**Background**

Drain contractors and town sewer crews survey small pipes from a manhole or cleaning eye. They need to see into side connections, log each defect with its distance, and find the spot from above ground. The product is a push-rod pipe inspection camera with a pan-and-tilt head, used daily by a crew of one or two.

**Goals**

- Survey pipes of 100 to 600 mm, at least 50 m in, and pass a 90-degree bend of 100 mm centreline radius in a 100 mm pipe.
- Look square at the pipe wall all round: tilt 90 degrees each way, pan without end, one full turn within 20 s.
- Show distance in steps of 0.1 m or finer.
- Show a picture of at least 170 mm diagonal, readable in daylight, up to 1 m from where the cable is paid out. Record it with notes typed on site.
- Run 6 hours on its own 12 V supply at 16 W.
- Let a depot cut back a damaged cable and refit its end.

**Constraints**

- Depots stock 9 mm glass-fibre push cable in 60 m lengths, with six cores, two of them 0.5 mm² for supply. Their centring skids slide over a 50 mm barrel, and their locators listen at 512 Hz.
- The head works in sewage under 10 m of water. Everything gets hosed down. Shut for transport, the electronics stand rain.
- The cable outlet bears 200 N pulled downward. Crews push and pull the cable equally hard.
- One person moves the set over yards and kerbs: 25 kg at most in all. Cable and head, stowed, stand in a van bay 1,000 long, 600 wide and 1,000 mm high.
- 600 sets a year. Aim for a factory cost of 1,900 euros a set, tooling included.

The designer's answer:

**What the pipe and the cable dictate**

The bend comes first. In a 100 mm pipe with a 100 mm centreline radius, a stiff body 50 mm across can be about 2 × √(150² − 100²) = 223 mm long before it jams. The skids fix the 50 mm, so everything stiff has to fit in that length, with a flexible neck behind it.

The hand load is 200 N. If the nose meets a pipe joint at 30 degrees, about 100 N of that goes sideways into the head.

The cable sets the size of the reel. Its glass core is 4.5 mm thick. In a coil of 357 mm radius the core strains by 2.25 / 357 = 0.63 %; half the radius would double that. Two layers of 14 and 13 turns hold 61 m. A closed sheet-steel drum of that size, with one disc and a rim 1 mm thick, weighs about 6 kg and holds dirty water. Eight spokes and a ring of 8 mm stainless wire weigh about 2.6 kg and drain, so I take the open cage. The cable springs outward against the spokes and needs no core drum.

**A camera that looks sideways inside 50 mm**

A fixed wide-angle camera is cheaper, but it can't look square into a branch. A moving camera under a clear dome is easy to seal, but the dome scratches and throws the lamps' light back. I put the camera in a slice of a ball between two fork arms, behind a 9 mm sapphire window, with six LEDs in holes of their own. The fork turns on a hollow spindle for pan. From the face to the neck's shoulder the head is 177 mm long.

Both axes use the same N20 gearmotor, a cheap bought unit, and that is a cost decision. The tilt motor lies across the fork's root, parallel to the tilt axis, so spur gears do the job. Lengthwise it would need bevel gears and a longer head, as the motor is 25 mm long and 12 across.

At 5 V the motor gives about 0.08 N m steadily:

- Pan, by a 17:40 mesh at 93 %: 0.08 × 2.35 × 0.93 = 0.17 N m.
- Tilt, through an idler as well: 0.16 N m.

I estimate seal drag at 0.07 N m, rising to 0.13 at 10 bar, far beyond our 10 m of water. Each driven wheel is gripped between two keyed steel plates by a disc spring and slips at about 0.4 N m. A pipe joint that catches the ball then turns the clutch and spares the gearbox, which I expect to suffer at 0.6.

Two 12 × 24 × 6 bearings, 16 mm between centres, carry the spindle. The nose is 87 mm ahead of the front one, so 100 N sideways loads that bearing with 100 × (87 + 16) / 16 = 644 N, under half of its static rating of about 1.4 kN. Pan turns without end through a capsule slip ring. Tilt needs only a coil of wire in the ball, led in through a hollow trunnion, and a pin in an arc groove stops it at 92 degrees.

Barrel, pan housing, fork and cheeks are 6061, turned or milled; the hard anodising they need isn't in the model yet. At 600 a year, castings would still need every seal land machined. The rear cap is stainless, as its thread is undone whenever the head comes off.

**A neck that bends but doesn't stretch**

A rubber hose would bend, but it grips badly and tears. I use a close-wound spring of 3.5 mm wire, 24 mm outside, screwed into grooves of its own pitch on a collar at each end. Two 1.2 mm wire ropes inside limit its stretch. They are 164 mm long over a straight distance of 136. A 90-degree bend takes 27 mm of that slack on the outside.

The 512 Hz sonde sits in the neck's rear end. The cable's core is splayed and potted in a ferrule, and flats key the ferrule to the spring's sleeve. The cone behind is their nut, so two spanners open and close the joint and nothing turns inside the spring. A new cable end still has to be soldered and potted.

**Paying out and counting**

The frame is one bent 19 × 1.2 stainless tube on a U-shaped runner, with two 184 mm bought wheels that touch when it is tipped back. Hub plates and struts are laser-cut, which needs no tooling.

The cage's hub runs in sealed 20 × 42 × 12 bearings. They are that big so that the signal lead can pass through a 13 mm bore to the slip ring. A phenolic piston on a 35 mm drum brakes the cage: 4 N m is 11 N at the cable.

The cable leaves through a steel tube with a brass bush at each end. A 6 mm bracket holds the tube, 93 mm behind its mouth. Under 200 N its web sees 200 × 93 / (38 × 6² / 6) = 82 MPa, under half of the 205 MPa or so at which 304 yields.

A 51 mm wheel under the guide turns once per 160 mm of cable. Two Hall latches read its eight-pole magnet through a closed wall, 16 counts a turn, or 10 mm each.

**The picture beside the operator**

A screen on the reel would shake with every push and face wherever the reel faces. The recorder therefore gets its own hard case and a 2 m link cable.

A thermoformed shell has no bosses, hinge knuckles or pivot ears, and would need some twenty pieces bonded in. I mould base, lid, latch, handle and bezel in ABS. Only the latch needs a slide; cross holes are drilled in jigs, which keeps the tools cheap. Panel, tray and lid plate are laser-cut aluminium, so a changed socket costs no tool. Three folding flaps shade an 8-inch screen, and a bought keyboard takes the notes.

The shut case gets hosed down with the rest. A hose that gives 12.5 litres a minute through a 6.3 mm nozzle throws water at 6.7 m/s, which presses with 0.5 × 1,000 × 6.7² = 22 kPa. Soft foam under the lid pushes back with about 5 kPa, enough for rain only. I use a one-piece gasket of closed-cell EPDM sponge, which gives 35 to 63 kPa when the lid squeezes it from 2 to 1.5 mm. Over its 60 cm² that is 210 to 380 N, shared by latches and hinges. The hinge holes are 0.4 mm wider than their pins, so the lid's back edge can rise by 0.2 mm. That leaves 0.3 mm of squeeze there, and about 21 to 38 kPa, so the softest gasket falls short along the hinges. The vent valve is a type rated for jets.

The head gets 12 V and makes its own 5 V. The loop has 4.7 ohms, so a flat pack at 9.6 V and 0.45 A still leaves 7.5 V. At 5 V from the recorder, the head's 0.49 A would lose 2.3 V on the way.

**Putting it together**

The tilt motor goes into the fork, then the ball, the trunnions, and their seals and bushes from outside. The spindle slides into its bearings by hand, so no force passes the balls. Cheeks, barrel and cap close the head. On the reel, the bearings are pressed on by their inner rings and the blocks slide over them. The neck is soldered, potted and roped in the open before the spring is drawn up over it. For service the head screws off; spring pins on contact rings mean that no lead twists.

**Check against the brief**

- 50 m reach: met in length, about 58 m once the cable inside the reel is taken off; whether hands can push it that far is to be tested.
- Pipes and bend: the stiff head fits by geometry; the whole train, and the light in a 600 mm pipe, are to be tested.
- Tilt 90 degrees, endless pan: met, with stops at 92. Full turn: 11 s unloaded; with seal drag, to be tested.
- Distance: met in 10 mm steps; wheel slip is to be tested.
- Picture: 204 mm diagonal: met. With the recorder 1 m ahead of the outlet, the 1,680 mm of link below the strut ties must span about 1,280, drop to the floor and climb the case. That is too close to call: it has to be laid out, and lengthened if short. Daylight reading: to be tested. Recording with typed notes: met.
- 6 hours: 8.8 Ah × 11.1 V, the usual mean of three lithium-ion cells in series, / 16 W = 6.1 h. That is just enough for a new, warm pack; age or cold takes it below 6, so it needs cells of more than 2.2 Ah, then a test.
- Refitting the cable end: provided for; to be tried in a depot.
- Cable, skids and the locators' frequency: met. How deep the sonde can be found through the steel spring is to be tested.
- 10 m of water, hosing the reel, rain on the shut case: to be tested. Hosing the shut recorder: the gasket's 35 kPa or more at the latches, but perhaps only 21 along the hinges, stands against the jet's 22. That is a miss with the softest sponge, and calls for a firmer grade or closer hinge holes; then to be tested with the crews' own hoses, above all at the back edge, as the hinges' play, a stronger jet or a bowed lid could beat the seal.
- 200 N at the outlet: the bracket's web bears it; the welds and the frame tube still have to be worked out. Pushing and pulling as hard along the cable: to be tested, above all on the neck and the potted end.
- 25 kg: met at about 20 kg, estimated. Yards and kerbs: one person has to try the reel on its 184 mm wheels, with the recorder in the other hand. Van bay: met, about 800 × 450 × 860 mm with the head wound in.
- 1,900 euros: not costed; parts, labour and tools must be added up before release. The common gearmotor, bought wheels, laser-cut plates and simple moulds serve it.

Some weak spots stay open. Open, the recorder isn't rainproof. The neck floods, and droops under the head, so large pipes need a skid. Braking above about 3 N m lifts the coil off the cage, so harder settings are for parking, and the screw still needs a mark at that limit. Pan and tilt have no brake beyond friction. Aluminium meets stainless at the rear cap, spindle and trunnions, and relies on anodising and insulating paste; a long soak in salt water must show whether they suffice.

design.py (build123d, millimetres) builds the pieces and their assembly, and ends with product, the parts list, where each made piece names the folder of its shop programs. Its other words: bodies: what moves as one, the first standing still; joins: how the copies of a body hold; joints: a tree, each at 0 in the pose drawn; stops: copies that meet at the end of a range; couples: gears, screws, belts and cables; springs: their two ends; cables: drawn only; order: each copy with the way it comes from, and how far; show: about six seconds of the product at work; beside: lies by the product; yearly: how many are made in a year; spec: the ratings, loads, sizes and flows of such a product; drives: what moves each axis; tools: tool points with their payload; harnesses: wires and cables with their ends, holds and runs, cut to length. Part 1 of 5:

FILE: design.py
"""Push-rod pipe inspection camera: pan-and-tilt head on a spring neck, wheeled cage reel, recorder in a hard case."""

import math

from build123d import *


def sin(degrees):
    return math.sin(math.radians(degrees))


def cos(degrees):
    return math.cos(math.radians(degrees))


def tan(degrees):
    return math.tan(math.radians(degrees))


def polar(radius, degrees):
    return radius * cos(degrees), radius * sin(degrees)


def corner_angle(a, b, opposite):
    """Between the sides a and b of a triangle."""
    return math.degrees(math.acos((a**2 + b**2 - opposite**2) / (2 * a * b)))


# Turned outlines are lists of (diameter, z), grooves are (diameter, z from, z to).
PITCH = {1.6: 0.35, 2: 0.4, 2.5: 0.45, 3: 0.5, 4: 0.7, 5: 0.8, 6: 1, 8: 1.25}
CLEAR = {1.6: 1.8, 2: 2.4, 2.5: 2.7, 3: 3.4, 4: 4.5, 5: 5.5, 6: 6.6}
LEAD_IN = 0.4
K_FACTOR = 0.38
BEARING_FIT = 0.01  # outer rings slide into H7 seats; the hub's journals are k5, and the pan spindle's is g6
RUBBER_T, RUBBER_GAP = 1, 0.8  # a flat gasket, free and squeezed
FINE_PITCH, SUNK_HEAD = 1, 5.6  # the head of a countersunk M2.5 screw, ISO 10642
CORD, CORD_W, CORD_DEEP = 1, 1.3, 0.75  # a thin O-ring and its groove, which squeezes it by a quarter when metal meets metal
CIRCLIPS = {6: (5.7, 0.7, 1.3, 2.7), 10: (9.6, 1, 1.8, 3.3), 12: (11.5, 1, 1.8, 3.3), 14: (13.4, 1, 2.1, 3.5)}  # DIN 471: groove, thickness, width at the back and at the lugs


def clip_groove(d, z):
    return CIRCLIPS[d][0], z, z + CIRCLIPS[d][1] + 0.1


# ---- Reel frame: x toward the wheels, y along the cage's axle
HUB_Z = 395  # the cage clears the floor by 18
TUBE_D, TUBE_WALL = 19, 1.2
SLEEVE_D, SLEEVE_HOLE = 9, 9.1  # a welded sleeve at each bolt keeps the tube from crushing
SIDE_Y = 117
SWEEP_R, CORNER_R = 55, 38
RAKE = 60
RUNNER_FRONT, RUNNER_HEEL, HEEL_ANGLE, HEEL_L = -256, 255, 70, 135
AXLE_UP, STRUT_UP = 119, 84  # along the runner's raised end
FOOT_BOLT_X = (-199, -131)
RUNNER_SLOPE = 0.53  # it stands on its heels and on the rear bolt heads
HEEL_CONTACT_X = RUNNER_HEEL - CORNER_R * tan(HEEL_ANGLE / 2)
FOOT_END_X, TOE_X, KNEE_Z, ELBOW_Z, SHOULDER_Z, GRIP = -108, -334, 230, 440, 798, (-31, 852)
TUBE_OFF = 45  # the diagonal's distance from the hub
ELBOW_X = HUB_Z - TUBE_OFF / cos(45) - ELBOW_Z


def on_runner(x, above=0):
    return x, TUBE_D / 2 + above + (HEEL_CONTACT_X - x) * tan(RUNNER_SLOPE)


def on_heel(up):
    return RUNNER_HEEL + up * cos(HEEL_ANGLE), on_runner(RUNNER_HEEL)[1] + up * sin(HEEL_ANGLE)


def on_upright(z):
    return ELBOW_X + (z - ELBOW_Z) / tan(RAKE), z


def both_sides(side):
    return [(x, -SIDE_Y, z) for x, z in side] + [(x, SIDE_Y, z) for x, z in reversed(side)]


TOE = on_runner(TOE_X, TUBE_D)
FRAME_PATH = both_sides([on_runner(FOOT_END_X, TUBE_D), TOE, (TOE_X + (KNEE_Z - TOE[1]) / tan(RAKE), KNEE_Z),
                         (ELBOW_X + ELBOW_Z - KNEE_Z, KNEE_Z), on_upright(ELBOW_Z), on_upright(SHOULDER_Z), GRIP])
FRAME_RADII = [SWEEP_R] * 5 + [CORNER_R] * 2 + [SWEEP_R] * 5
RUNNER_PATH = both_sides([on_heel(HEEL_L), on_heel(0), on_runner(RUNNER_FRONT)])
RUNNER_RADII = [CORNER_R] * 4
AXLE_D, AXLE_HALF, AXLE_HOLE = 12, 184, 12.1
AXLE_OUT = [(AXLE_D - 1.6, -AXLE_HALF), (AXLE_D, 0.8 - AXLE_HALF), (AXLE_D, AXLE_HALF - 0.8), (AXLE_D - 1.6, AXLE_HALF)]
WHEEL_D, TYRE_W, RIM_D, WHEEL_HUB_W, WHEEL_Y, WHEEL_SPOKES = 184, 36, 140, 44, 156, 5
TREAD_RIB, SIDE_BEAD_D, AXLE_CAP_D = (12, 1.5), 160, 34
STRAP_Z, STRAP_L, STRAP_W = 706, 76, 22

# ---- Hub plates: x up and toward the wheels at 45 degrees, z outward from the frame tube
PLATE_T, PLATE_Y, PLATE_HOLE = 3, SIDE_Y + TUBE_D / 2, 38
PLATE_OUTLINE = [(-57, -44), (64, -44), (64, 44), (-57, 44)]
EAR_OUTLINE = [(-57, -44), (64, -44), (64, 44), (54, 106), (40, 114), (16, 114), (16, 44), (-57, 44)]
EAR_HOLES = [(26, 96), (42, 92)]
PLATE_BOLTS = [(-TUBE_OFF, -28), (-TUBE_OFF, 28)]
STRUT_W, STRUT_T, STRUT_PITCH, STRUT_TOP = 22, 4, 60, (43, -30)
STRUT_FOOT = ((on_heel(STRUT_UP)[1] - HUB_Z + on_heel(STRUT_UP)[0]) * cos(45), (on_heel(STRUT_UP)[1] - HUB_Z - on_heel(STRUT_UP)[0]) * cos(45))
STRUT_L = math.dist(STRUT_FOOT, STRUT_TOP)
STRUT_ANGLE = math.degrees(math.atan2(STRUT_TOP[1] - STRUT_FOOT[1], STRUT_TOP[0] - STRUT_FOOT[0]))
STRUT_BOLTS = [STRUT_TOP, (STRUT_TOP[0] + STRUT_PITCH * cos(STRUT_ANGLE), STRUT_TOP[1] + STRUT_PITCH * sin(STRUT_ANGLE))]
BLOCK_W, BLOCK_R, BLOCK_T, BRAKE_BLOCK_T = 60, 3, 22, 34
BLOCK_SCREWS = [(x, y) for x in (-24, 24) for y in (-13, 13)]
BLOCK_TAP = 9
HUB_BEARING, HUB_FLOAT = (20, 42, 12), 1  # 6004, sealed and stainless; the near one locates the cage, and the far one floats so much each way
HUB_RACE, HUB_BALL = 27, 6.3  # the inner ring's outside, and the balls that run in both rings' grooves
BLOCK_SEAT, BRAKE_SEAT_L, BLOCK_BORE, BLOCK_FLOOR = HUB_BEARING[1] + BEARING_FIT, HUB_BEARING[2] + 2 * HUB_FLOAT, 36, 3
DRAIN_D, BLOCK_DRAIN, BOX_DRAIN = 2.5, (-BLOCK_BORE / 2 * cos(45), 16.5), (-20.5, 4)  # x, z at the lowest point of each room
BRAKE_Z, BRAKE_D, BRAKE_THREAD = 22.8, 8, 25  # the nut's thread passes between the bearing's seat and the block's floor
# The screw presses a phenolic piston on a drum through disc springs: 4 N m at their 660 N, and 7 N m when a hand screws them flat
DRUM_D, DRUM_Z, DRUM_W, DRUM_FLATS, DRUM_PLAY = 35, BRAKE_SEAT_L, 15.5, 17, 0.06
DRUM_IN = [(HUB_BEARING[0] + 1, 0), (DRUM_FLATS - 0.5, 1.3), (DRUM_FLATS - 0.5, DRUM_W)]
PISTON_D, PISTON_L = 12.5, 8
BRAKE_DISC, BRAKE_DISCS, BRAKE_WASHER = (12.5, 6.2, 0.7, 0.77), 6, (4.3, 12, 1)  # a disc spring's outside, bore, thickness and fitted height; 1 high when free
BRAKE_STACK = PISTON_L + BRAKE_DISCS * BRAKE_DISC[3]
NUT_FLATS, NUT_THREAD, NUT_TIP, NUT_SEAT, NUT_FLOOR, NUT_TOP = 22, 16, 3, (BLOCK_W - DRUM_D) / 2, 17, 27  # from the drum's rim
NUT_OUT = [(NUT_THREAD - 1.4, NUT_TIP), (NUT_THREAD, NUT_TIP + 0.7), (NUT_THREAD, NUT_SEAT), (24.5, NUT_SEAT), (24.5, NUT_TOP - 1), (21, NUT_TOP)]
NUT_IN = [(PISTON_D + 0.2, NUT_TIP), (PISTON_D + 0.2, NUT_FLOOR), (BRAKE_D, NUT_FLOOR), (BRAKE_D, NUT_TOP)]
NUT_RELIEF = (NUT_THREAD - 1.4, NUT_SEAT - 2, NUT_SEAT)
NUT_THREADS = [(True, NUT_THREAD, NUT_TIP, NUT_RELIEF[1]), (False, BRAKE_D, NUT_FLOOR, NUT_TOP)]
PISTON_OUT = [(PISTON_D - 0.8, 0), (PISTON_D, LEAD_IN), (PISTON_D, PISTON_L - LEAD_IN), (PISTON_D - 0.8, PISTON_L)]
BRAKE_PATH, BRAKE_BEND = [(0, 0, 0), (0, 0, 73), (38, 0, 95)], 14
BOX_H, BOX_WALL, BOX_R, LID_T, BOX_PORT_Z = 26, 4, 10, 2, 15
BOX_ROOM = (BLOCK_W - 2 * BOX_WALL, BLOCK_W - 2 * BOX_WALL, BOX_R)
BOX_SCREWS = [(x, y) for x in (-25.5, 25.5) for y in (-25.5, 25.5)]
BOX_TAP = 7
SOCKET_WALL, SOCKET_BAY = 2, (36, 37, 8.5)  # a GX16 socket takes a wall of 3 mm at most
SOCKET_BAY_X = BLOCK_W / 2 - SOCKET_WALL - SOCKET_BAY[0] / 2
GLAND_THREAD = (12, 1.5)  # M12 cable gland
GX = {12: dict(front=9.5, flange=15, seat=2, back=6.5, inside=9.6, nut=14, pins=5.4, plug=35), 16: dict(front=11.5, flange=19, seat=2.5, back=7.5, inside=13.2, nut=18, pins=7.6, plug=40)}
GX_RING_Z = 5.5
GX_PLAY = 0.2  # GX12 and GX16 panel holes are this much over the thread
RING_BODY, RING_L, RING_ROTOR, RING_ROTOR_L, RING_EARS, RING_FLANGE, RING_HOLE = 12.5, 15, 5, 7, 9, 1.5, 6  # capsule slip ring

# ---- Cage: z along the axle, away from the viewer
CAGE_R, CAGE_HALF, CAGE_WIRE, CAGE_BEND, HOOP_R, SPOKES, DISH = 373, 74, 8, 15, 300, 8, 37
CAGE_TURN = 8
HUB_D, HUB_BORE, HUB_SHOULDER = 25, 13, PLATE_Y + PLATE_T
HUB_NEAR, HUB_FAR = -HUB_SHOULDER - 18.5, HUB_SHOULDER + 29
HUB_JOURNAL, HUB_PILOT, HUB_FLATS = HUB_BEARING[0] + BEARING_FIT, HUB_BEARING[0] - DRUM_PLAY, DRUM_FLATS - DRUM_PLAY
HUB_STEPS = [(HUB_D, 0), (HUB_JOURNAL, 0), (HUB_JOURNAL, HUB_BEARING[2]), (HUB_PILOT, HUB_BEARING[2] + LEAD_IN)]  # each bearing slides over a pilot up to its journal
HUB_OUT = [(19, HUB_NEAR), (HUB_PILOT, HUB_NEAR + 0.5), *[(d, -HUB_SHOULDER - h) for d, h in reversed(HUB_STEPS)],
           *[(d, HUB_SHOULDER + HUB_FLOAT + h) for d, h in HUB_STEPS], (HUB_PILOT, HUB_FAR - 2.5), (15.5, HUB_FAR)]
HUB_SEAT = 14
HUB_IN = [(HUB_SEAT, HUB_NEAR), (HUB_SEAT, HUB_NEAR + 8), (HUB_BORE, HUB_NEAR + 8), (HUB_BORE, HUB_FAR)]
HUB_PORT_D, HUB_PORT_Z, HUB_GROMMET_BORE = 9, 18, 3.5
SPOKE_PATH = [(HUB_D / 2 + 0.42, 0, DISH), (CAGE_R, 0, CAGE_HALF), (CAGE_R, 0, -CAGE_HALF), (HOOP_R + CAGE_WIRE / 2, 0, -CAGE_HALF)]
ROD_D, ROD_LAY, ROD_TURNS, ROD_LENGTH = 9, 8.97, 14, 60000
COIL_R = CAGE_R - CAGE_WIRE / 2 - ROD_D / 2
INNER_COIL_R = COIL_R - ROD_LAY * sin(60)
EYE_R, EYE_WIRE, EYE_AT = 10, 4, 262
EYE_Z = DISH + (CAGE_HALF - DISH) * (EYE_AT - SPOKE_PATH[0][0]) / (CAGE_R - SPOKE_PATH[0][0]) - EYE_R - EYE_WIRE / 2 - CAGE_WIRE / 2 - 0.1
# The rod's inner end leaves the coil on a tangent, in one wide arc through the eye, and runs straight into its socket
TAIL_FROM, TAIL_R, TAIL_DIP, TAIL_STRAIGHT = INNER_COIL_R - ROD_D, 290, 42, 65
TAIL_SKEW = corner_angle(EYE_AT, TAIL_R, TAIL_FROM - TAIL_R)
TAIL_ARCS = (corner_angle(TAIL_FROM - TAIL_R, TAIL_R, EYE_AT) - 180, TAIL_DIP - CAGE_TURN - TAIL_SKEW)  # degrees before and after the eye
TAIL_SOCKET_L, TAIL_PLUG_L, ROD_COLLAR = 52, 42, (20, 9)
COLLAR_ARC = math.degrees((EYE_R * sin(TAIL_SKEW) + EYE_WIRE / 2 + ROD_COLLAR[1] / 2 + 0.5) / TAIL_R)
DRIVE_BUSH_OUT, DRIVE_BUSH_BORE = [(HUB_SEAT - 0.06, 0), (HUB_SEAT - 0.06, 7), (HUB_SEAT - 0.6, 8)], 5.1

# ---- Guide: x along the rod as it leaves, y toward the viewer
GUIDE_AT, GUIDE_SKEW, GUIDE_DIP = (-79, -85, 630), 25, 4
GUIDE_D, GUIDE_WALL, GUIDE_L, BUSH_FLANGE, BUSH_L = 30, 2, 124, 6, 22
GUIDE_SLOT, GUIDE_SLOT_X = (66, 16), -52  # room for the meter wheel, and for its box to rise with the bowed rod
BUSH_OUT = [(25, -BUSH_L), (25.75, 1 - BUSH_L), (25.75, -BUSH_FLANGE), (32, -BUSH_FLANGE), (32, -2), (28, 0)]
# A short throat behind a long bell mouth lets the rod pass in the curve that it has from the cage
BUSH_THROAT, BUSH_MOUTH = (ROD_D + 0.8, 2.5 - BUSH_L), (20, -1)
BUSH_IN = [(11, -BUSH_L), (BUSH_THROAT[0], 1 - BUSH_L), BUSH_THROAT, BUSH_MOUTH, (22, 0)]
BRACKET_T, BRACKET_W, BRACKET_X, BRACKET_WEB, BRACKET_BENDS, BRACKET_R, BRACKET_Z = 6, 38, -96, 34, (70, 45), 12, (530, 578)  # 82 MPa under 200 N across the mouth
BRACKET_BOLT_Z = (542, 566)
POST_T, POST_TOP, POST_TAB, POST_W = 3, 657, (10, 28), (36, 26)  # width at the top and at the foot
POST_FOOT = (-94.5, 442)
RIB_SIZE = (12, 6, 105)
ARM_D, ARM_TAP = 16, 16
STAY_D, STAY_X, STAY_TAP, PIVOT_GAP = 10, -20, 11, 0.9  # the stay ties the post to the guide, just above the counter's pivot

# ---- Counter box: x back along the guide, y up, z toward its cover
COUNTER_SIZE, COUNTER_AT = (66, 60, 40), (-45, -32, -50)
COUNTER_WALL, COUNTER_BACK, COUNTER_TAP = 3, 3, 6.5
COUNTER_SCREWS = [(x, y) for x in (-29.5, 29.5) for y in (-26.5, 26.5)]
# A closed wall parts the board's sealed room from the wheel's well, which drains by a chute; the magnet is read through it
DRY_ROOM, PARTITION, WELL_D, CHUTE_W = (54, 42, 8), (25.5, 27.5), 54, 14
DRY_Y = COUNTER_WALL + (DRY_ROOM[1] - COUNTER_SIZE[1]) / 2
COUNTER_RING = (DRY_ROOM[0] + COUNTER_WALL, DRY_ROOM[1] + COUNTER_WALL, DRY_ROOM[2] + COUNTER_WALL / 2)
METER_D, METER_Y, METER_Z, METER_W = 51, 20, 28, 8  # 160 mm of rod a turn
METER_OUT = [(10, 27.7), (10, METER_Z), (METER_D, METER_Z), (METER_D, METER_Z + METER_W), (10, METER_Z + METER_W), (10, 39.7)]
METER_BORE, METER_SEAT, METER_PIN_Z, METER_PIN_L = 4.1, 3.97, 15.8, 24
METER_RING = (20, 28, 3)
METER_GROOVE = (METER_RING[0] - 0.2, METER_RING[1] - 0.09, METER_RING[2])  # it presses on the brittle ring's outside only
COUNTER_PIVOT, PIVOT_THREAD, PIVOT_HOLE = (-24, 20), 9.5, 5.1
BUTTON_Y, BUTTON_Z, BUTTON_THREAD, BUTTON_L = (10, -7), 21, (8, 0.75), 12
COUNTER_SOCKET, SPRING_POST = (-11, 17.5), (-22, 34)  # x, z in the bottom wall
COUNTER_BOARD, COUNTER_BOARD_AT, BOARD_SPACER, BOARD_T = (40, 32, 6), (5, -2), 3, 1.6
COUNTER_BOARD_Z = PARTITION[0] - BOARD_SPACER - BOARD_T
COUNTER_BOARD_SCREWS = [(-11, -13.5), (21, -13.5), (21, -2)]
STAY_L = PIVOT_GAP - COUNTER_AT[1] - GUIDE_D / 2
PULL_SPRING = dict(wire=0.7, outer=6, coils=42, free=40, fitted=59)
PULL_SPRING_Y = -34
SPRING_ANCHOR_D, SPRING_ANCHOR_EYE = 4, (6, 1.5, 1.6)  # the eye for the spring's rear hook: height, thickness, hole

# ---- Neck
ROD_TAIL_X, TERMINATION_X = -140, 160
NECK_R, NECK_WIRE, NECK_PITCH, NECK_DROOP = 10.25, 3.5, 3.55, 25
# Straight, drooping, straight. The spring is wound straight and closed, with 90 N of initial tension; the head's weight opens the upper side of its middle turns
NECK_TURNS = (6, 24, 18)
NECK_BEND_R = NECK_R + NECK_TURNS[1] * NECK_PITCH / math.radians(NECK_DROOP)
SPIGOT_D, SPIGOT_BORE, SPIGOT_L, SPIGOT_LEAD_IN = 18.7, 10.1, 14, 1.5
# The spring's end turns screw into a right-hand groove of their own pitch on each spigot, and grip its root, which is 0.5 over their bore
SPIGOT_ROOT, SPIGOT_ROOT_W, SPIGOT_FLANKS, SPIGOT_RELIEF_D, SPIGOT_RELIEF_L = 17.5, 1.5, 90, 17.3, 5.4
SPIGOT_TURNS = math.ceil(SPIGOT_L / NECK_PITCH)
TERMINATION_L, CONE_L, TERMINATION_FLATS = 32, 26, 19
# The ferrule holds the rod, the sonde and the ropes, and passes through the spring into a sleeve that stays wound in the spring's end.
# Flats key the two, and the cone is their nut: with a spanner on cone and sleeve, nothing turns in the spring
FERRULE_D, FERRULE_THREAD, FERRULE_BACK, FERRULE_STEP, FERRULE_SEAT, FERRULE_END = 16, 12, 17, 29, TERMINATION_L + SPIGOT_L, 66
SLEEVE_KEY, SLEEVE_PLAY = (14, 12.5), 0.06  # diameter, across the flats
FERRULE_NECK, FERRULE_FLATS = (size - SLEEVE_PLAY for size in SLEEVE_KEY)
ROD_SEAT, CORE_D, CORE_END, THROAT_D, THROAT_END = 26, 4.5, 45, 7, 30.5  # beyond the throat the core's fibres are splayed and potted
SOLDER_WINDOW = (2.3, 47, 58)  # floor, z from, z to; a second pour fills it after soldering
FERRULE_OUT = [(FERRULE_THREAD - 1.4, FERRULE_BACK), (FERRULE_THREAD, FERRULE_BACK + 0.7), (FERRULE_THREAD, FERRULE_STEP), (FERRULE_NECK, FERRULE_STEP + 1), (FERRULE_NECK, FERRULE_SEAT),
               (FERRULE_D, FERRULE_SEAT), (FERRULE_D, FERRULE_END - LEAD_IN), (FERRULE_D - 0.8, FERRULE_END)]
FERRULE_IN = [(ROD_D + 0.1, FERRULE_BACK), (ROD_D + 0.1, ROD_SEAT), (THROAT_D, ROD_SEAT + 0.5), (THROAT_D, THROAT_END - 0.6), (SPIGOT_BORE, THROAT_END), (SPIGOT_BORE, FERRULE_END)]
FERRULE_RELIEF = (FERRULE_THREAD - 1.4, FERRULE_STEP - 2, FERRULE_STEP)
SPRING_SLEEVE_OUT = [(22, CONE_L), (23, CONE_L + 2), (23, TERMINATION_L), (SPIGOT_D, TERMINATION_L), (SPIGOT_D, FERRULE_SEAT - SPIGOT_LEAD_IN), (16.2, FERRULE_SEAT)]
SPRING_SLEEVE_RELIEF = (SPIGOT_RELIEF_D, TERMINATION_L, TERMINATION_L + SPIGOT_RELIEF_L)
TERMINATION_OUT = [(11, 0), SPRING_SLEEVE_OUT[0]]
# Wound right in, the cone seats in the front bush's bell mouth
BUSH_TAPER = (BUSH_MOUTH[0] - BUSH_THROAT[0]) / (BUSH_MOUTH[1] - BUSH_THROAT[1])
FEED_HOME = BUSH_THROAT[1] + (TERMINATION_OUT[0][0] - BUSH_THROAT[0]) / BUSH_TAPER - TERMINATION_X
TERMINATION_RELIEF = (FERRULE_THREAD + 0.4, FERRULE_BACK - 3, FERRULE_BACK)
TERMINATION_IN = [(ROD_D + 0.8, 0), (ROD_D + 0.1, 2), (ROD_D + 0.1, TERMINATION_RELIEF[1]), (FERRULE_THREAD, TERMINATION_RELIEF[1]), (FERRULE_THREAD, CONE_L)]
ROPE_D, ROPE_R, ROPE_SLOT, ROPE_BALL, ROPE_SEAT, ROPE_DEPTH = 1.4, 6.7, 1.5, 3.2, 3.3, 5  # two 1.2 mm ropes in nylon jackets, 1.2 kN each, hook into keyholes that the spring then covers
NECK_RANGE = 90
# Between its balls, each rope is long enough to keep to its lane on the outside of a full bend, clear of the lead
ROPE_STRAIGHT = TERMINATION_L + sum(NECK_TURNS) * NECK_PITCH + NECK_WIRE - SPIGOT_L - FERRULE_END + 2 * ROPE_DEPTH
ROPE_L = math.ceil(ROPE_STRAIGHT + (NECK_R + ROPE_R) * math.radians(NECK_RANGE) + 1)
SONDE_D, SONDE_Z, SONDE_L, SONDE_PITCH = 10, SOLDER_WINDOW[2], 24, 1.2
SONDE_END, SONDE_CAP_L = SONDE_Z + SONDE_L, 6
SONDE_CAP = [(SONDE_D, SONDE_END), (SONDE_D, SONDE_END + SONDE_CAP_L - 1), (SONDE_D - 1, SONDE_END + SONDE_CAP_L)]  # cast over the neck lead's joints
NECK_TANGENT = NECK_BEND_R * tan(NECK_DROOP / 2)
SLEEVE_WIRE_END = TERMINATION_L + NECK_WIRE / 2
NECK_START = TERMINATION_X + SLEEVE_WIRE_END
NECK_KNEE = NECK_START + NECK_TURNS[0] * NECK_PITCH + NECK_TANGENT

# ---- Head: z toward the nose from the tilt axis, y along the tilt axis
HEAD_D, HEAD_L, BALL_R, FACE_Z = 50, 154, 24, 21
HEAD_ROLL = 40
BALL_HALF, SLOT_HALF, SLOT_Z, ARM_Y = 12.7, 13, -24.6, 16
FORK_BACK, FORK_CHAMFER = -64, 3
SCOOP_Z, SCOOP_ANGLE = -40, 24
CHEEK_SCREWS = [(x, z) for z in (-3, -27, -51) for x in (-14, 14)]  # set wide to lie outside the O-ring, with a third pair to clamp its nose
CHEEK_SEAT, CHEEK_TAP, HEAD_CBORE = 17, 4, 3.3
POCKET_W, POCKET_Z, POCKET_Y = 22, -40, 19.9
CHEEK_RING = (POCKET_W + 2 - POCKET_Z, POCKET_W + 2, POCKET_W / 2 + 1)  # the O-ring's centre line: length, width, radius
CHANNEL_W, CHANNEL_Y, CLUTCH_ROOM = 7, 22.5, (14, 21.2)
WIRE_Z, WIRE_HOLE = -47, 7
MODULE, WHEEL_TEETH, PINION_TEETH, GEAR_W, BACKLASH = 0.5, 40, 17, 3, 0.04
GEAR_RATIO = WHEEL_TEETH / PINION_TEETH
GEAR_D, PINION_D = MODULE * (WHEEL_TEETH + 2), MODULE * (PINION_TEETH + 2)
PINION_OFF = MODULE * (WHEEL_TEETH + PINION_TEETH) / 2
PINION_PLAY = 0.015  # a side: the shaft's flat drives it and retaining compound keeps it, as a press would harm the gearbox
IDLER_Z, IDLER_PIN, IDLER_BORE, IDLER_FLOOR = -MODULE * WHEEL_TEETH, 3, 3.03, SLOT_HALF + 0.6  # the pin's seat is blind, as the slot is wet
IDLER_ROOF, CHANNELS = 21.8, [(0, IDLER_Z + CHANNEL_W), (IDLER_Z - CHANNEL_W, WIRE_Z)]  # the pin's other end sits in the cheek, in a bridge across the wire channel
TILT_MOTOR_Z, TILT_MOTOR_Y, MOTOR_BORE, GEAR_Y = IDLER_Z - PINION_OFF, 12, 16, 16.5
MOTOR_SCREWS, MOTOR_BOSS, MOTOR_SHAFT, MOTOR_FLAT, MOTOR_SEAT = 4.5, 4.2, 3, 2.5, 2.5  # N20 gearmotor's face; its screws may enter 1.5 mm
TRUNNION_D, TRUNNION_SEAT, TRUNNION_BORE, TRUNNION_FLATS, RUNNING_FIT = 6, 5.5, 3.8, 4.5, 0.03
TILT_JOURNAL = TRUNNION_D - 0.07  # pressing closes each bush by 0.02, which leaves 0.05 of play
# Each arm's O-ring goes in from under the cheek, against a lip, and the bush closes its groove
LIP_BORE, LIP_Y, ARM_BORE = 6.2, SLOT_HALF + 0.5, 7.6
TRUNNION_BUSH = [(ARM_BORE - 0.3, LIP_Y + CORD_W), (ARM_BORE + 0.03, LIP_Y + CORD_W + 0.2), (ARM_BORE + 0.03, ARM_Y), (10, ARM_Y), (10, GEAR_Y - 0.05)]
# Each wheel is gripped between two keyed plates by a disc spring. Greased, it slips at 0.4 N m: over the drive's peak, and under the 0.6 N m that would harm the gearbox
CLUTCH_T, TILT_CLUTCH_D, KEY_PLAY = 0.8, 15, 0.12
TILT_DISC, PAN_DISC = (12.5, 6.2, 0.5, 0.6), (20, 10.2, 0.5, 0.75)  # 0.85 and 1.15 high when free; 280 and 240 N as fitted
CLUTCH_WASHER, CLUTCH_TAP = (2.7, 8, 0.8), 6
TILT_WHEEL_IN = [(TILT_CLUTCH_D + 0.4, 0), (TILT_CLUTCH_D + 0.4, CLUTCH_T), (TRUNNION_D, CLUTCH_T), (TRUNNION_D, GEAR_W - CLUTCH_T),
                 (TILT_CLUTCH_D + 0.4, GEAR_W - CLUTCH_T), (TILT_CLUTCH_D + 0.4, GEAR_W)]
DRIVE_END, HOLLOW_END = GEAR_Y + GEAR_W + TILT_DISC[3], 18.2
WIRE_ROOM, WIRE_ROOM_FLOOR = (18, 13, 5.5), -14  # behind the camera the shell's room narrows, which leaves each trunnion a seat 6.2 long
# A plain pilot leads each knurl into the shell's one reamed bore, and keeps the two trunnions in line
TRUNNION_TIP, TRUNNION_KNURL = WIRE_ROOM[1] / 2, (TRUNNION_SEAT + 0.03, 9.6)
TRUNNION_END = [(5.1, TRUNNION_TIP), (TRUNNION_SEAT, TRUNNION_TIP + LEAD_IN), (TRUNNION_SEAT, TRUNNION_KNURL[1] - LEAD_IN), TRUNNION_KNURL, (TRUNNION_KNURL[0], BALL_HALF), (TILT_JOURNAL, BALL_HALF)]
DRIVE_TRUNNION_OUT, TRUNNION_OUT = (TRUNNION_END + [(TILT_JOURNAL, y - lead), (TRUNNION_D - 2 * lead, y)] for y, lead in ((DRIVE_END, 0.2), (HOLLOW_END, 0.3)))
TRUNNION_IN = [(TRUNNION_BORE + 0.8, TRUNNION_TIP), (TRUNNION_BORE, TRUNNION_TIP + LEAD_IN), (TRUNNION_BORE, HOLLOW_END - LEAD_IN), (TRUNNION_BORE + 0.8, HOLLOW_END)]
TRUNNION_GROOVE = clip_groove(TRUNNION_D, GEAR_Y - 0.1)
TILT_RANGE, STOP_R, STOP_PIN, STOP_SEAT, STOP_GROOVE = 92, 15, (2.5, 4), 2.485, (3, 1.5)  # a pin in one arm runs in an arc in the shell's side
STOP_ARC = TILT_RANGE - math.degrees((STOP_GROOVE[0] - STOP_PIN[0]) / 2 / STOP_R)
TILT_MAGNET_D, TILT_MAGNET_SEAT = 4, 2.3  # sealed under epoxy; 26 mT at its switch, through the arm
FACE_BACK, WINDOW_T = 19, 1
LAMP_BOARD, LAMP_Z, CAMERA_SCREWS, CAMERA_BACK = (19.6, 8.2, 1), 17.8, 7.1, 7
BALL_BORES = [(21.5, FACE_BACK), (20, LAMP_Z), (18.4, 4)]  # diameter, floor
FACE_OUT = [(21.44, FACE_BACK), (21.44, FACE_Z)]
FACE_IN = [(7, FACE_BACK), (7, FACE_Z - WINDOW_T), (9.1, FACE_Z - WINDOW_T), (9.1, FACE_Z)]
# Each lamp stands in its own hole, close under a flush cover, and lights 65 degrees to each side; metal parts it from the lens
LED_R, LED_HOLE, LED_COVER, LED_ANGLES = 7.4, 3.4, 4, (-40, 0, 40, 140, 180, 220)
SCREW_ROOM = (3.5, 1.25)  # in the back of the face
SEAL_BORE, SEAL_GROOVE, GROOVE_W = 14.1, 16.5, 2.15
PAN_BEARING, BEARING_Z, BEARING_SPACER = (12, 24, 6), -63, (21, 23.95, 10)
NOSE_BACK = BEARING_Z - 2 * PAN_BEARING[2] - BEARING_SPACER[2]
NOSE_FRONT, BARREL_FRONT, BARREL_BACK, CAP_BACK, COLLAR_BACK = FORK_BACK - 0.6, -72, -122, -142, -156
SNOUT_D, SNOUT_Z, SNOUT_SEAL = 28, -57.6, -61  # the housing reaches into the fork
BARREL_THREAD, CAP_THREAD = 46, 20
NOSE_SHOULDER, CAP_SHOULDER, SHOULDER_R = (HEAD_D, BARREL_FRONT + 2), (HEAD_D, FACE_Z - HEAD_L), 4
PLUG_LAND, PLUG_RELIEF, PLUG_L, PLUG_GROOVE, PLUG_SEAL = 4.5, 6.5, 11.5, 44.6, 1.2


def barrel_plug(z, way):
    """The spigot that screws into the barrel, from its shoulder at z: its outline and its two grooves."""
    outline = [(46.9, 0), (46.9, PLUG_LAND), (BARREL_THREAD, PLUG_LAND), (BARREL_THREAD, PLUG_L - 0.7), (BARREL_THREAD - 1.4, PLUG_L)]
    spans = [(PLUG_SEAL, PLUG_SEAL + GROOVE_W), (PLUG_LAND, PLUG_RELIEF)]
    return [(d, z + way * h) for d, h in outline][::way], [(PLUG_GROOVE, *sorted((z + way * a, z + way * b))) for a, b in spans]


NOSE_PLUG, NOSE_GROOVES = barrel_plug(BARREL_FRONT, -1)
NOSE_OUT = [(42, NOSE_BACK), (42, BARREL_FRONT - PLUG_L), *NOSE_PLUG, (HEAD_D, BARREL_FRONT), NOSE_SHOULDER, (39, NOSE_FRONT),
            (SNOUT_D, NOSE_FRONT), (SNOUT_D, SNOUT_Z - LEAD_IN), (SNOUT_D - 0.8, SNOUT_Z)]
PAN_SEAT = PAN_BEARING[1] + BEARING_FIT  # a press would bind such thin rings; the retainer clamps them against the shoulder
NOSE_IN = [(PAN_BEARING[1] + 0.6, NOSE_BACK), (PAN_SEAT, NOSE_BACK + 0.3), (PAN_SEAT, BEARING_Z), (BEARING_SPACER[0], BEARING_Z), (BEARING_SPACER[0], BEARING_Z + 0.5),
           (SEAL_BORE, BEARING_Z + 0.5), (SEAL_BORE, SNOUT_Z)]
NOSE_RECESSES = [(SEAL_GROOVE, SNOUT_SEAL, SNOUT_SEAL + GROOVE_W)]
BARREL_OUT = [(HEAD_D - 0.6, BARREL_BACK), (HEAD_D, BARREL_BACK + 0.3), (HEAD_D, BARREL_FRONT)]
BARREL_MOUTH = [(47.6, 0), (47, 0.7), (47, 6), (BARREL_THREAD, 6), (BARREL_THREAD, 13), (BARREL_THREAD - FINE_PITCH, 13)]
BARREL_IN = [(d, BARREL_BACK + h) for d, h in BARREL_MOUTH] + [(d, BARREL_FRONT - h) for d, h in reversed(BARREL_MOUTH)]
BARREL_RECESSES = [(46.4, BARREL_BACK + 13, BARREL_BACK + 16), (46.4, BARREL_FRONT - 16, BARREL_FRONT - 13)]
CAP_PLUG, CAP_PLUG_GROOVES = barrel_plug(BARREL_BACK, 1)
NIPPLE_Z = CAP_BACK - 8
CAP_OUT = [(CAP_THREAD - 1.4, NIPPLE_Z), (CAP_THREAD, NIPPLE_Z + 0.7), (CAP_THREAD, CAP_BACK), (31, CAP_BACK), CAP_SHOULDER, (HEAD_D, BARREL_BACK)] + CAP_PLUG
CAP_GROOVES = CAP_PLUG_GROOVES + [(CAP_THREAD - 1.4, CAP_BACK - 2, CAP_BACK)]
# The socket is a bulkhead with contact rings on both faces: its flange bears on the nipple, and spring pins meet it from the board and from the collar
CAP_FLOOR, SOCKET_FACES, COLLAR_FLOOR, HEAD_PLUG_L = -139.5, (NIPPLE_Z - 1.5, -137.3), NIPPLE_Z - 3.5, 14
CAP_IN = [(SEAL_GROOVE + 0.6, NIPPLE_Z), (SEAL_GROOVE, NIPPLE_Z + LEAD_IN), (SEAL_GROOVE, NIPPLE_Z + GROOVE_W), (SEAL_BORE, NIPPLE_Z + GROOVE_W),
          (SEAL_BORE, CAP_FLOOR), (28, CAP_FLOOR), (41, -133.5), (41, BARREL_BACK + PLUG_L)]
COLLAR_FLATS, COLLAR_LAND = 27, (21, CAP_BACK - 2.5)  # an O-ring behind the nipple's thread keeps the contacts dry
COLLAR_OUT = [(16.2, COLLAR_BACK - SPIGOT_L), (SPIGOT_D, COLLAR_BACK - SPIGOT_L + SPIGOT_LEAD_IN), (SPIGOT_D, COLLAR_BACK), (23, COLLAR_BACK), (30, CAP_BACK - 5), (30, CAP_BACK)]
COLLAR_RELIEF = (SPIGOT_RELIEF_D, COLLAR_BACK - SPIGOT_RELIEF_L, COLLAR_BACK)
COLLAR_IN = [(SPIGOT_BORE, COLLAR_BACK - SPIGOT_L), (SPIGOT_BORE, COLLAR_FLOOR), (CAP_THREAD, COLLAR_FLOOR), (CAP_THREAD, COLLAR_LAND[1]), COLLAR_LAND,
             (COLLAR_LAND[0], CAP_BACK - 0.5), (COLLAR_LAND[0] + 0.7, CAP_BACK)]
COLLAR_WIRE_END = COLLAR_BACK - NECK_WIRE / 2
COLLAR_RECESSES = [(CAP_THREAD + 0.4, COLLAR_FLOOR, COLLAR_FLOOR + 3)]
# The spindle's flange is screwed into the fork, on a pilot
SPINDLE_FLANGE, FLANGE_BACK, FLANGE_Z, FLANGE_TAP, PILOT_D, SPINDLE_TOP = 29, -57, -54, 6, 12, -51.5
FLANGE_SCREWS = [polar(10.8, a) for a in (45, 135, 225, 315)]
FORK_IN = [(SPINDLE_FLANGE + 1, FORK_BACK), (SPINDLE_FLANGE + 0.2, FORK_BACK + LEAD_IN), (SPINDLE_FLANGE + 0.2, FLANGE_Z), (PILOT_D + 2 * CORD_W, FLANGE_Z),
           (PILOT_D + 2 * CORD_W, FLANGE_Z + CORD_DEEP), (PILOT_D, FLANGE_Z + CORD_DEEP), (PILOT_D, SPINDLE_TOP + 0.2)]
PAN_SHAFT, PAN_FLATS, PAN_HUB_Z, PAN_HUB_D, PAN_HUB_T, SPINDLE_END, SPINDLE_BORE = 10, 8.5, -87.2, 18, 3, -96.6, 5.1
PAN_GEAR_Z = PAN_HUB_Z - PAN_HUB_T - GEAR_W
MAGNET_D, MAGNET_Z, HOME_ANGLE = 2, PAN_HUB_Z - PAN_HUB_T / 2, 120
PAN_JOURNAL = PAN_BEARING[0] - BEARING_FIT  # it slides in by hand, so that no force passes the balls and no preload stays
SPINDLE_OUT = [(PAN_SHAFT - 0.6, SPINDLE_END), (PAN_SHAFT - RUNNING_FIT, SPINDLE_END + 0.3), (PAN_SHAFT - RUNNING_FIT, PAN_HUB_Z), (PAN_JOURNAL - 0.4, PAN_HUB_Z),
               (PAN_JOURNAL, PAN_HUB_Z + 0.3), (PAN_JOURNAL, BEARING_Z), (13.3, BEARING_Z), (13.96, BEARING_Z + 0.8), (13.96, FLANGE_BACK), (SPINDLE_FLANGE, FLANGE_BACK),
               (SPINDLE_FLANGE, FLANGE_Z), (PILOT_D - RUNNING_FIT, FLANGE_Z), (PILOT_D - RUNNING_FIT, SPINDLE_TOP - LEAD_IN), (PILOT_D - 0.8, SPINDLE_TOP)]
SPINDLE_GROOVES = [clip_groove(PAN_BEARING[0], NOSE_BACK - 1.1), clip_groove(PAN_SHAFT, PAN_GEAR_Z - CLUTCH_T - PAN_DISC[3] - 1)]
CHASSIS_D, CARRIER_T, RETAINER_T, PILLAR_TAP = 39, MOTOR_SEAT, 2, 6
PILLARS = [polar(15.5, a) for a in (60, 180, 300)]
WIRE_BUSH_AT, WIRE_BUSH_D = polar(14.5, HOME_ANGLE + 20), 5
SHORT_PILLAR, LONG_PILLAR = 10, 30
CARRIER_Z = NOSE_BACK - RETAINER_T - SHORT_PILLAR - CARRIER_T
CONTROLLER_Z = CARRIER_Z - LONG_PILLAR
# Threads between made pieces: male, diameter, z from, z to
NOSE_THREADS = [(True, BARREL_THREAD, BARREL_FRONT - PLUG_L, BARREL_FRONT - PLUG_RELIEF)]
BARREL_THREADS = [(False, BARREL_THREAD, BARREL_BACK + 6, BARREL_BACK + 13), (False, BARREL_THREAD, BARREL_FRONT - 13, BARREL_FRONT - 6)]
CAP_THREADS = [(True, BARREL_THREAD, BARREL_BACK + PLUG_RELIEF, BARREL_BACK + PLUG_L), (True, CAP_THREAD, NIPPLE_Z, CAP_BACK - 2)]
COLLAR_THREADS = [(False, CAP_THREAD, COLLAR_RECESSES[0][2], COLLAR_LAND[1])]
FERRULE_THREADS = [(True, FERRULE_THREAD, FERRULE_BACK, FERRULE_RELIEF[1])]
TERMINATION_THREADS = [(False, FERRULE_THREAD, FERRULE_BACK, CONE_L)]

# ---- Recorder: x to the right, y to the hinge, z up from the rim
CASE_AT, CASE_TURN = (-428, 458), -31
CASE_W, CASE_D, CASE_R, BASE_H, LID_H = 356, 240, 30, 90, 48
RIM_W, RIM_H, WALL, DRAFT, FLOOR_R = 8, 9, 3, 1.5, 10
LIP_H, LID_OPEN = 2, 100
GASKET_H, GASKET_BED, GASKET_INSETS = 2, 0.5, (2.8, RIM_W + 0.2)  # closed-cell sponge, squeezed by 0.5 to press harder than a hose's jet, though the hinges' play can take 0.2 of that at the back; the recorder is rainproof only when shut
HINGE_Y, KNUCKLE_H, HINGE_RIBS = 130, 8.6, (88.5, 124)
KNUCKLES = [(61, 86.7), (90.3, 122.2), (125.8, 152)]
PIN_D, PIN_L, PIN_FREE = 4, 40, 4.4
LATCH_X, LATCH_W, LATCH_PIN, LATCH_OPEN = 103, 33, (-124, -23), 160
LATCH_PROFILE = [(-4.5, -2), (-2, -4.5), (50, -4.5), (55, -9), (57, -7.2), (53, -3), (53.8, 12.2), (53, 12.2), (50.3, 9.9), (49.6, 7.9), (50, 7.2), (50, 0),
                 (20, 0), (20, 4), (17.5, 4), (17.5, 0), (12, 0), (12, 3), (9.5, 3), (9.5, 0), (4.5, 0), (4.5, 2), (2, 4.5), (-2, 4.5), (-4.5, 2)]
LATCH_RIB_GAP, LATCH_GAP_AT, CATCH_H = 15, (15, -0.2), 25
HANDLE_PIN, HANDLE_T, HANDLE_LEG, HANDLE_OUT = (-124, -37), 11, (48, 76), 22
HANDLE_HALF = [(HANDLE_LEG[0] - 4, -33), (HANDLE_LEG[0], -29), (HANDLE_LEG[0], 6), (HANDLE_LEG[1], 6), (HANDLE_LEG[1], -24), (52, -49)]
HANDLE_GRIP, GRIP_Y = (88, 11, 1.5), (HANDLE_HALF[0][1] + HANDLE_HALF[-1][1]) / 2
PADLOCK_X, VENT_Z, VENT_HOLE = 130, -26, 12
INSERT_HOLE, BOSS_D, CLINCH_HOLE = 4, 8, 4.2
BOSS_CLEAR = 3.9  # the plates' holes over the bosses take up the mouldings' scatter
TRAY_Z, SHEET_T, TRAY_SIZE = -80, 2, (328, 212, 17)
PANEL_POSTS = [(s * x, y) for x, y in ((159, -85), (159, 20), (148, 97)) for s in (-1, 1)]
POST_L, PANEL_SIZE = 60, (332, 216, 18.5)
PANEL_Z = TRAY_Z + SHEET_T + POST_L
KEYBOARD_AT, KEYBOARD_SIZE, KEY_PITCH, KEYS_WIDE = (-8, -45), (286, 116, 9), 19, 14.5
KEY_ROWS = [(1, [1, 1, 1, 1.25, 5, 1.25, 1]), (1, [2.25] + [1] * 10 + [2.25]), (1, [1.75] + [1] * 11 + [1.75]),
            (1, [1.5] + [1] * 13), (1, [1] * 13 + [1.5]), (0.6, [KEYS_WIDE / 14] * 14)]
ARROW_KEYS = [(-3, 0), (-2, 0), (-1, 0), (-2, 0.5)]  # half height, from the front right corner
STRIP_AT, STRIP_SIZE = (147, -20), (13, 156)
SHELF, SHELF_X = dict(span=84, height=53, width=24), (-124, 108)
BATTERY_AT, BATTERY_SIZE = (-30, -45), (150, 69, 38)  # 3S4P of 18650 cells
BATTERY_STRAP = dict(span=BATTERY_SIZE[1] + 3.4, height=BATTERY_SIZE[2] + 1.5, width=50)
HAT_T, HAT_FOOT = 1.5, 16
DVR_AT, DVR_SIZE, DVR_CAN = (50, 62), (100, 60, 12), 80
DVR_SCREWS = [(x, y) for x in (-45, 45) for y in (-25, 25)]

CONTROL_BOARD, CONTROL_DROP = (-118, 24, 101, 103), 12  # x0, y0, x1, y1
CONTROL_POSTS = [(-112, 53), (-75, 96), (-62, 32), (34, 96), (40, 32), (94, 76)]
SOCKETS_AT, PLUG_AWAY = [(-140, 71), (-140, 38)], 300
KNOBS_AT = [(x, 78) for x in (-58, -24, 10)]
RCA_AT, BNC_AT, JACKS_AT = [(-88, 68), (-88, 37)], (-108, 68), [(-106, 94), (84, 94)]
LAMPS_AT = [(x, 37) for x in (-21, -9, 6, 15)]
RED_AT, MIC_AT, MINI_USB_AT, USB_AT, ROCKER_AT = (-36, 37), (26, 37), (-108, 37), [(55, 73), (55, 57)], (83, 52)
BNC_THREAD, BNC_NUT = (12.7, 25.4 / 28, 7), (14, 2.2)  # 1/2-28 UNEF: diameter, pitch, length; its hole passes the bayonet's studs
BNC_BARREL, BNC_STUDS = (9.6, 8.3, 11), (2, 11, 4.2)  # IEC 61169-8: outside, bore, length; diameter, span, from the mouth
USB_SHELL, MINI_USB_SHELL = (13.2, 5.7, 14), (7.7, 3.9, 7)
MINI_USB_WINDOW = (11.4, 9.2, 1)  # the socket stands below the panel, so the window passes a mini-B plug's 10.6 x 8.5 grip
# Holes in the control board for lugs, posts and shell legs: the parts' places, the holes' places on each, and their width and length
LEG_HOLES = [(KNOBS_AT, [(-4.8, 0), (4.8, 0)], 1.8, 1.8), ([BNC_AT], [(-5.08, -5.08), (5.08, 5.08)], 2, 2),
             (USB_AT, [(-6.57, -1.3), (6.57, -1.3), (0, 2.88)], 1.3, 2.3), ([MINI_USB_AT], [(-3.65, 0), (3.65, 0)], 0.7, 2)]
JOYSTICK_AT, JOYSTICK_SCREWS = (123, 70), [(x, y) for x in (-14, 14) for y in (-14, 14)]
GROMMET_AT, LID_GROMMET_AT, GROMMET_HOLE = (-126, 95), (126, 95), 10
LID_POSTS = [(x, y) for x in (-148, 0, 148) for y in (-88, 88)]
LID_PLATE_Z, LID_PLATE_T = -17.5, 2
SCREEN_Y, SCREEN_VIEW, SCREEN_SIZE = -4, (163, 122), (183, 141, 6)
BEZEL_SIZE, BEZEL_WALL = (201, 154, 8), 2
BEZEL_KEY, BEZEL_KEYS, BEZEL_KEY_PITCH, BEZEL_KEY_Y = (9, 3.5, 0.5), 5, 15, 71  # moulded in as blanks
BEZEL_SCREWS = [(x, y) for x in (-95, 95) for y in (-55, 55)]
FLAP_T, FLAP_PIN, FLAP_PIN_L, FLAP_CURL = 0.8, 2, 16, 280
SIDE_HINGE, SIDE_FLAP, SIDE_OPEN = (97, 11), (92, 144, 100), 160  # x, z of the pin; length, height at the pin and at the tip
TOP_HINGE, TOP_FLAP, TOP_OPEN = (-78.5, 15), (120, 184), 170
FLAP_STRIP = (114, 20, 1)  # the top flap rests on the side flaps with these, and shuts out the light

# ---- What each plug carries, from pin 1 on
ROD_NETS = "+12V GND VIDEO VGND A B"
COUNTER_NETS = "+12V GND A B"
FORK_NETS = "+5V GND VIDEO LAMP TILT1 TILT2 TILT_HOME"
PAN_MOTOR_NETS, PAN_HOME_NETS = "PAN1 PAN2", "+5V GND PAN_HOME"
BUTTON_NETS = "ZERO GND UNITS"
JOYSTICK_NETS = "+5V GND STICK_X STICK_Y"
MONITOR_NETS = "VBAT GND SCREEN"
BATTERY_NETS = "PACK GND NTC"
RECORDER_NETS = "VBAT GND PICTURE AUX SCREEN MIC SOUND TEXT RECORD"
USB_NETS = "VBUS GND USB1_N USB1_P USB2_N USB2_P PC_N PC_P"
LAMP_PADS = [(3.1, 5.9), (3.1, 7.5)]
# Pin 1 of each plug under the control board
CONTROL_PLUGS = {"battery": (58, 31), "camera": (-104, 53), "counter": (-104, 28.5), "joystick": (86, 31), "monitor": (-92, 86), "recorder": (-20, 56), "usb": (22, 56)}


# ---- Places
def at(origin, z_dir=(0, 0, 1), x_dir=None):
    return Plane(origin=origin, x_dir=x_dir, z_dir=z_dir).location


def spot(frame, x=0, y=0, z=0):
    return tuple((frame * Pos(x, y, z)).position)


def way(frame, x=0, y=0, z=0):
    return tuple((frame * Pos(x, y, z)).position - frame.position)


def local(frame, point):
    return (frame.inverse() * Pos(*point)).position


def across(point, y, outward):
    """On a line along the axle through the side view's point (x, z)."""
    return at((point[0], y, point[1]), (0, outward, 0), (1, 0, 0))


FLIP = Rot(180, 0, 0)
NEAR = at((0, -PLATE_Y, HUB_Z), (0, -1, 0), (1, 0, 1))
FAR = at((0, PLATE_Y, HUB_Z), (0, 1, 0), (1, 0, 1))
HUB_BEARINGS = [NEAR * Pos(0, 0, PLATE_T), FAR * Pos(0, 0, PLATE_T + HUB_FLOAT)]
HUB_RING = NEAR * Pos(0, 0, PLATE_T + BLOCK_T)
HUB_BOX = HUB_RING * Pos(0, 0, RUBBER_GAP)
HUB_LID = HUB_BOX * Pos(0, 0, BOX_H + RUBBER_GAP)
SQUEEZED = Pos(0, 0, (RUBBER_GAP - RUBBER_T) / 2)
LINK_SOCKET = HUB_BOX * at((BLOCK_W / 2 - SOCKET_WALL - RUBBER_GAP, 0, BOX_PORT_Z), (1, 0, 0), (0, 1, 0))
GLAND = HUB_BOX * at((0, -BLOCK_W / 2, BOX_PORT_Z), (0, -1, 0), (1, 0, 0))
BRAKE = FAR * at((DRUM_D / 2, 0, PLATE_T + BRAKE_Z), (1, 0, 0), (0, 0, 1))
CAGE = across((0, HUB_Z), 0, 1) * Rot(0, 0, CAGE_TURN)
LEAD_SPOKE = CAGE * Rot(0, 0, -360 / SPOKES)
HUB_PORT = LEAD_SPOKE * at((HUB_D / 2, 0, HUB_PORT_Z), (1, 0, 0), (0, 0, 1))
EYE = CAGE * Rot(0, 0, -90) * at((EYE_AT, 0, EYE_Z), (0, 1, 0), (0, 0, 1))
ANCHOR = at(spot(EYE), (cos(CAGE_TURN + TAIL_SKEW), 0, -sin(CAGE_TURN + TAIL_SKEW)), (0, 1, 0))
*TAIL_BEND, TAIL_CLAMP = (ANCHOR * Pos(0, -TAIL_R) * Rot(angle, 0, 0) * Pos(0, TAIL_R) for angle in (*TAIL_ARCS, COLLAR_ARC))
TAIL = TAIL_BEND[1] * Pos(0, 0, TAIL_STRAIGHT)
FOOT_BOLTS = [Pos(x, y, on_runner(x)[1]) * Rot(0, RUNNER_SLOPE, 0) for y in (-SIDE_Y, SIDE_Y) for x in FOOT_BOLT_X]
LEVEL = Pos(GUIDE_AT) * Rot(0, 0, 180 + GUIDE_SKEW)
FEED = LEVEL * Rot(0, GUIDE_DIP, 0)
ALONG = Rot(0, 90, 0)
BRACKET = LEVEL * at((BRACKET_X, 0, -GUIDE_AT[2]), (1, 0, 0), (0, 1, 0))
COUNTER = FEED * at(COUNTER_AT, (0, 1, 0), (-1, 0, 0))
COUNTER_PORT = COUNTER * at((COUNTER_SOCKET[0], COUNTER_WALL - COUNTER_SIZE[1] / 2, COUNTER_SOCKET[1]), (0, -1, 0), (1, 0, 0))
BUTTONS = [COUNTER * at((-COUNTER_SIZE[0] / 2, y, BUTTON_Z), (-1, 0, 0), (0, 1, 0)) for y in BUTTON_Y]
PULL = COUNTER * at((SPRING_POST[0] + 1.5, PULL_SPRING_Y, SPRING_POST[1]), (1, 0, 0))
REAR_HOOK = local(BRACKET, spot(PULL, z=PULL_SPRING["fitted"]))
SPRING_ANCHOR = Pos(REAR_HOOK.X, REAR_HOOK.Y, BRACKET_T)  # on the bracket
PIVOT = COUNTER * Pos(*COUNTER_PIVOT, 0)
STAY = COUNTER * Pos(STAY_X, -COUNTER_AT[2], -PIVOT_GAP)
POST = at(spot(PIVOT, z=-PIVOT_GAP), way(LEVEL, y=-1), way(LEVEL, x=1)) * Rot(180, 0, 0) * Pos(0, 0, -POST_T)
TERMINATION = FEED * Pos(TERMINATION_X, 0, 0) * ALONG
NECK = FEED * Pos(NECK_START, 0, 0) * ALONG
KNEE = FEED * Pos(NECK_KNEE, 0, 0) * Rot(0, NECK_DROOP, 0)
COLLAR = KNEE * Pos(NECK_TANGENT + NECK_TURNS[2] * NECK_PITCH - COLLAR_WIRE_END, 0, 0) * ALONG
HEAD = COLLAR * Rot(0, 0, HEAD_ROLL)
ROPE_ENDS = [(TERMINATION * Pos(0, s * ROPE_R, FERRULE_END - ROPE_DEPTH), COLLAR * Pos(0, s * ROPE_R, COLLAR_BACK - SPIGOT_L + ROPE_DEPTH)) for s in (-1, 1)]
SIDES = [HEAD, HEAD * Rot(0, 0, 180)]  # the gears' side, the wires' side
SIDEWAYS = at((0, 0, 0), (0, 1, 0), (0, 0, 1))
TILT_WHEEL = HEAD * Pos(0, GEAR_Y) * SIDEWAYS
TILT_MOTOR = HEAD * Pos(0, TILT_MOTOR_Y, TILT_MOTOR_Z) * SIDEWAYS
PAN_MOTOR = HEAD * Pos(PINION_OFF, 0, CARRIER_Z)
PAN_KEY = HEAD * Rot(0, 0, HOME_ANGLE)  # the spindle's flats lie along the line from the axis to the home switch
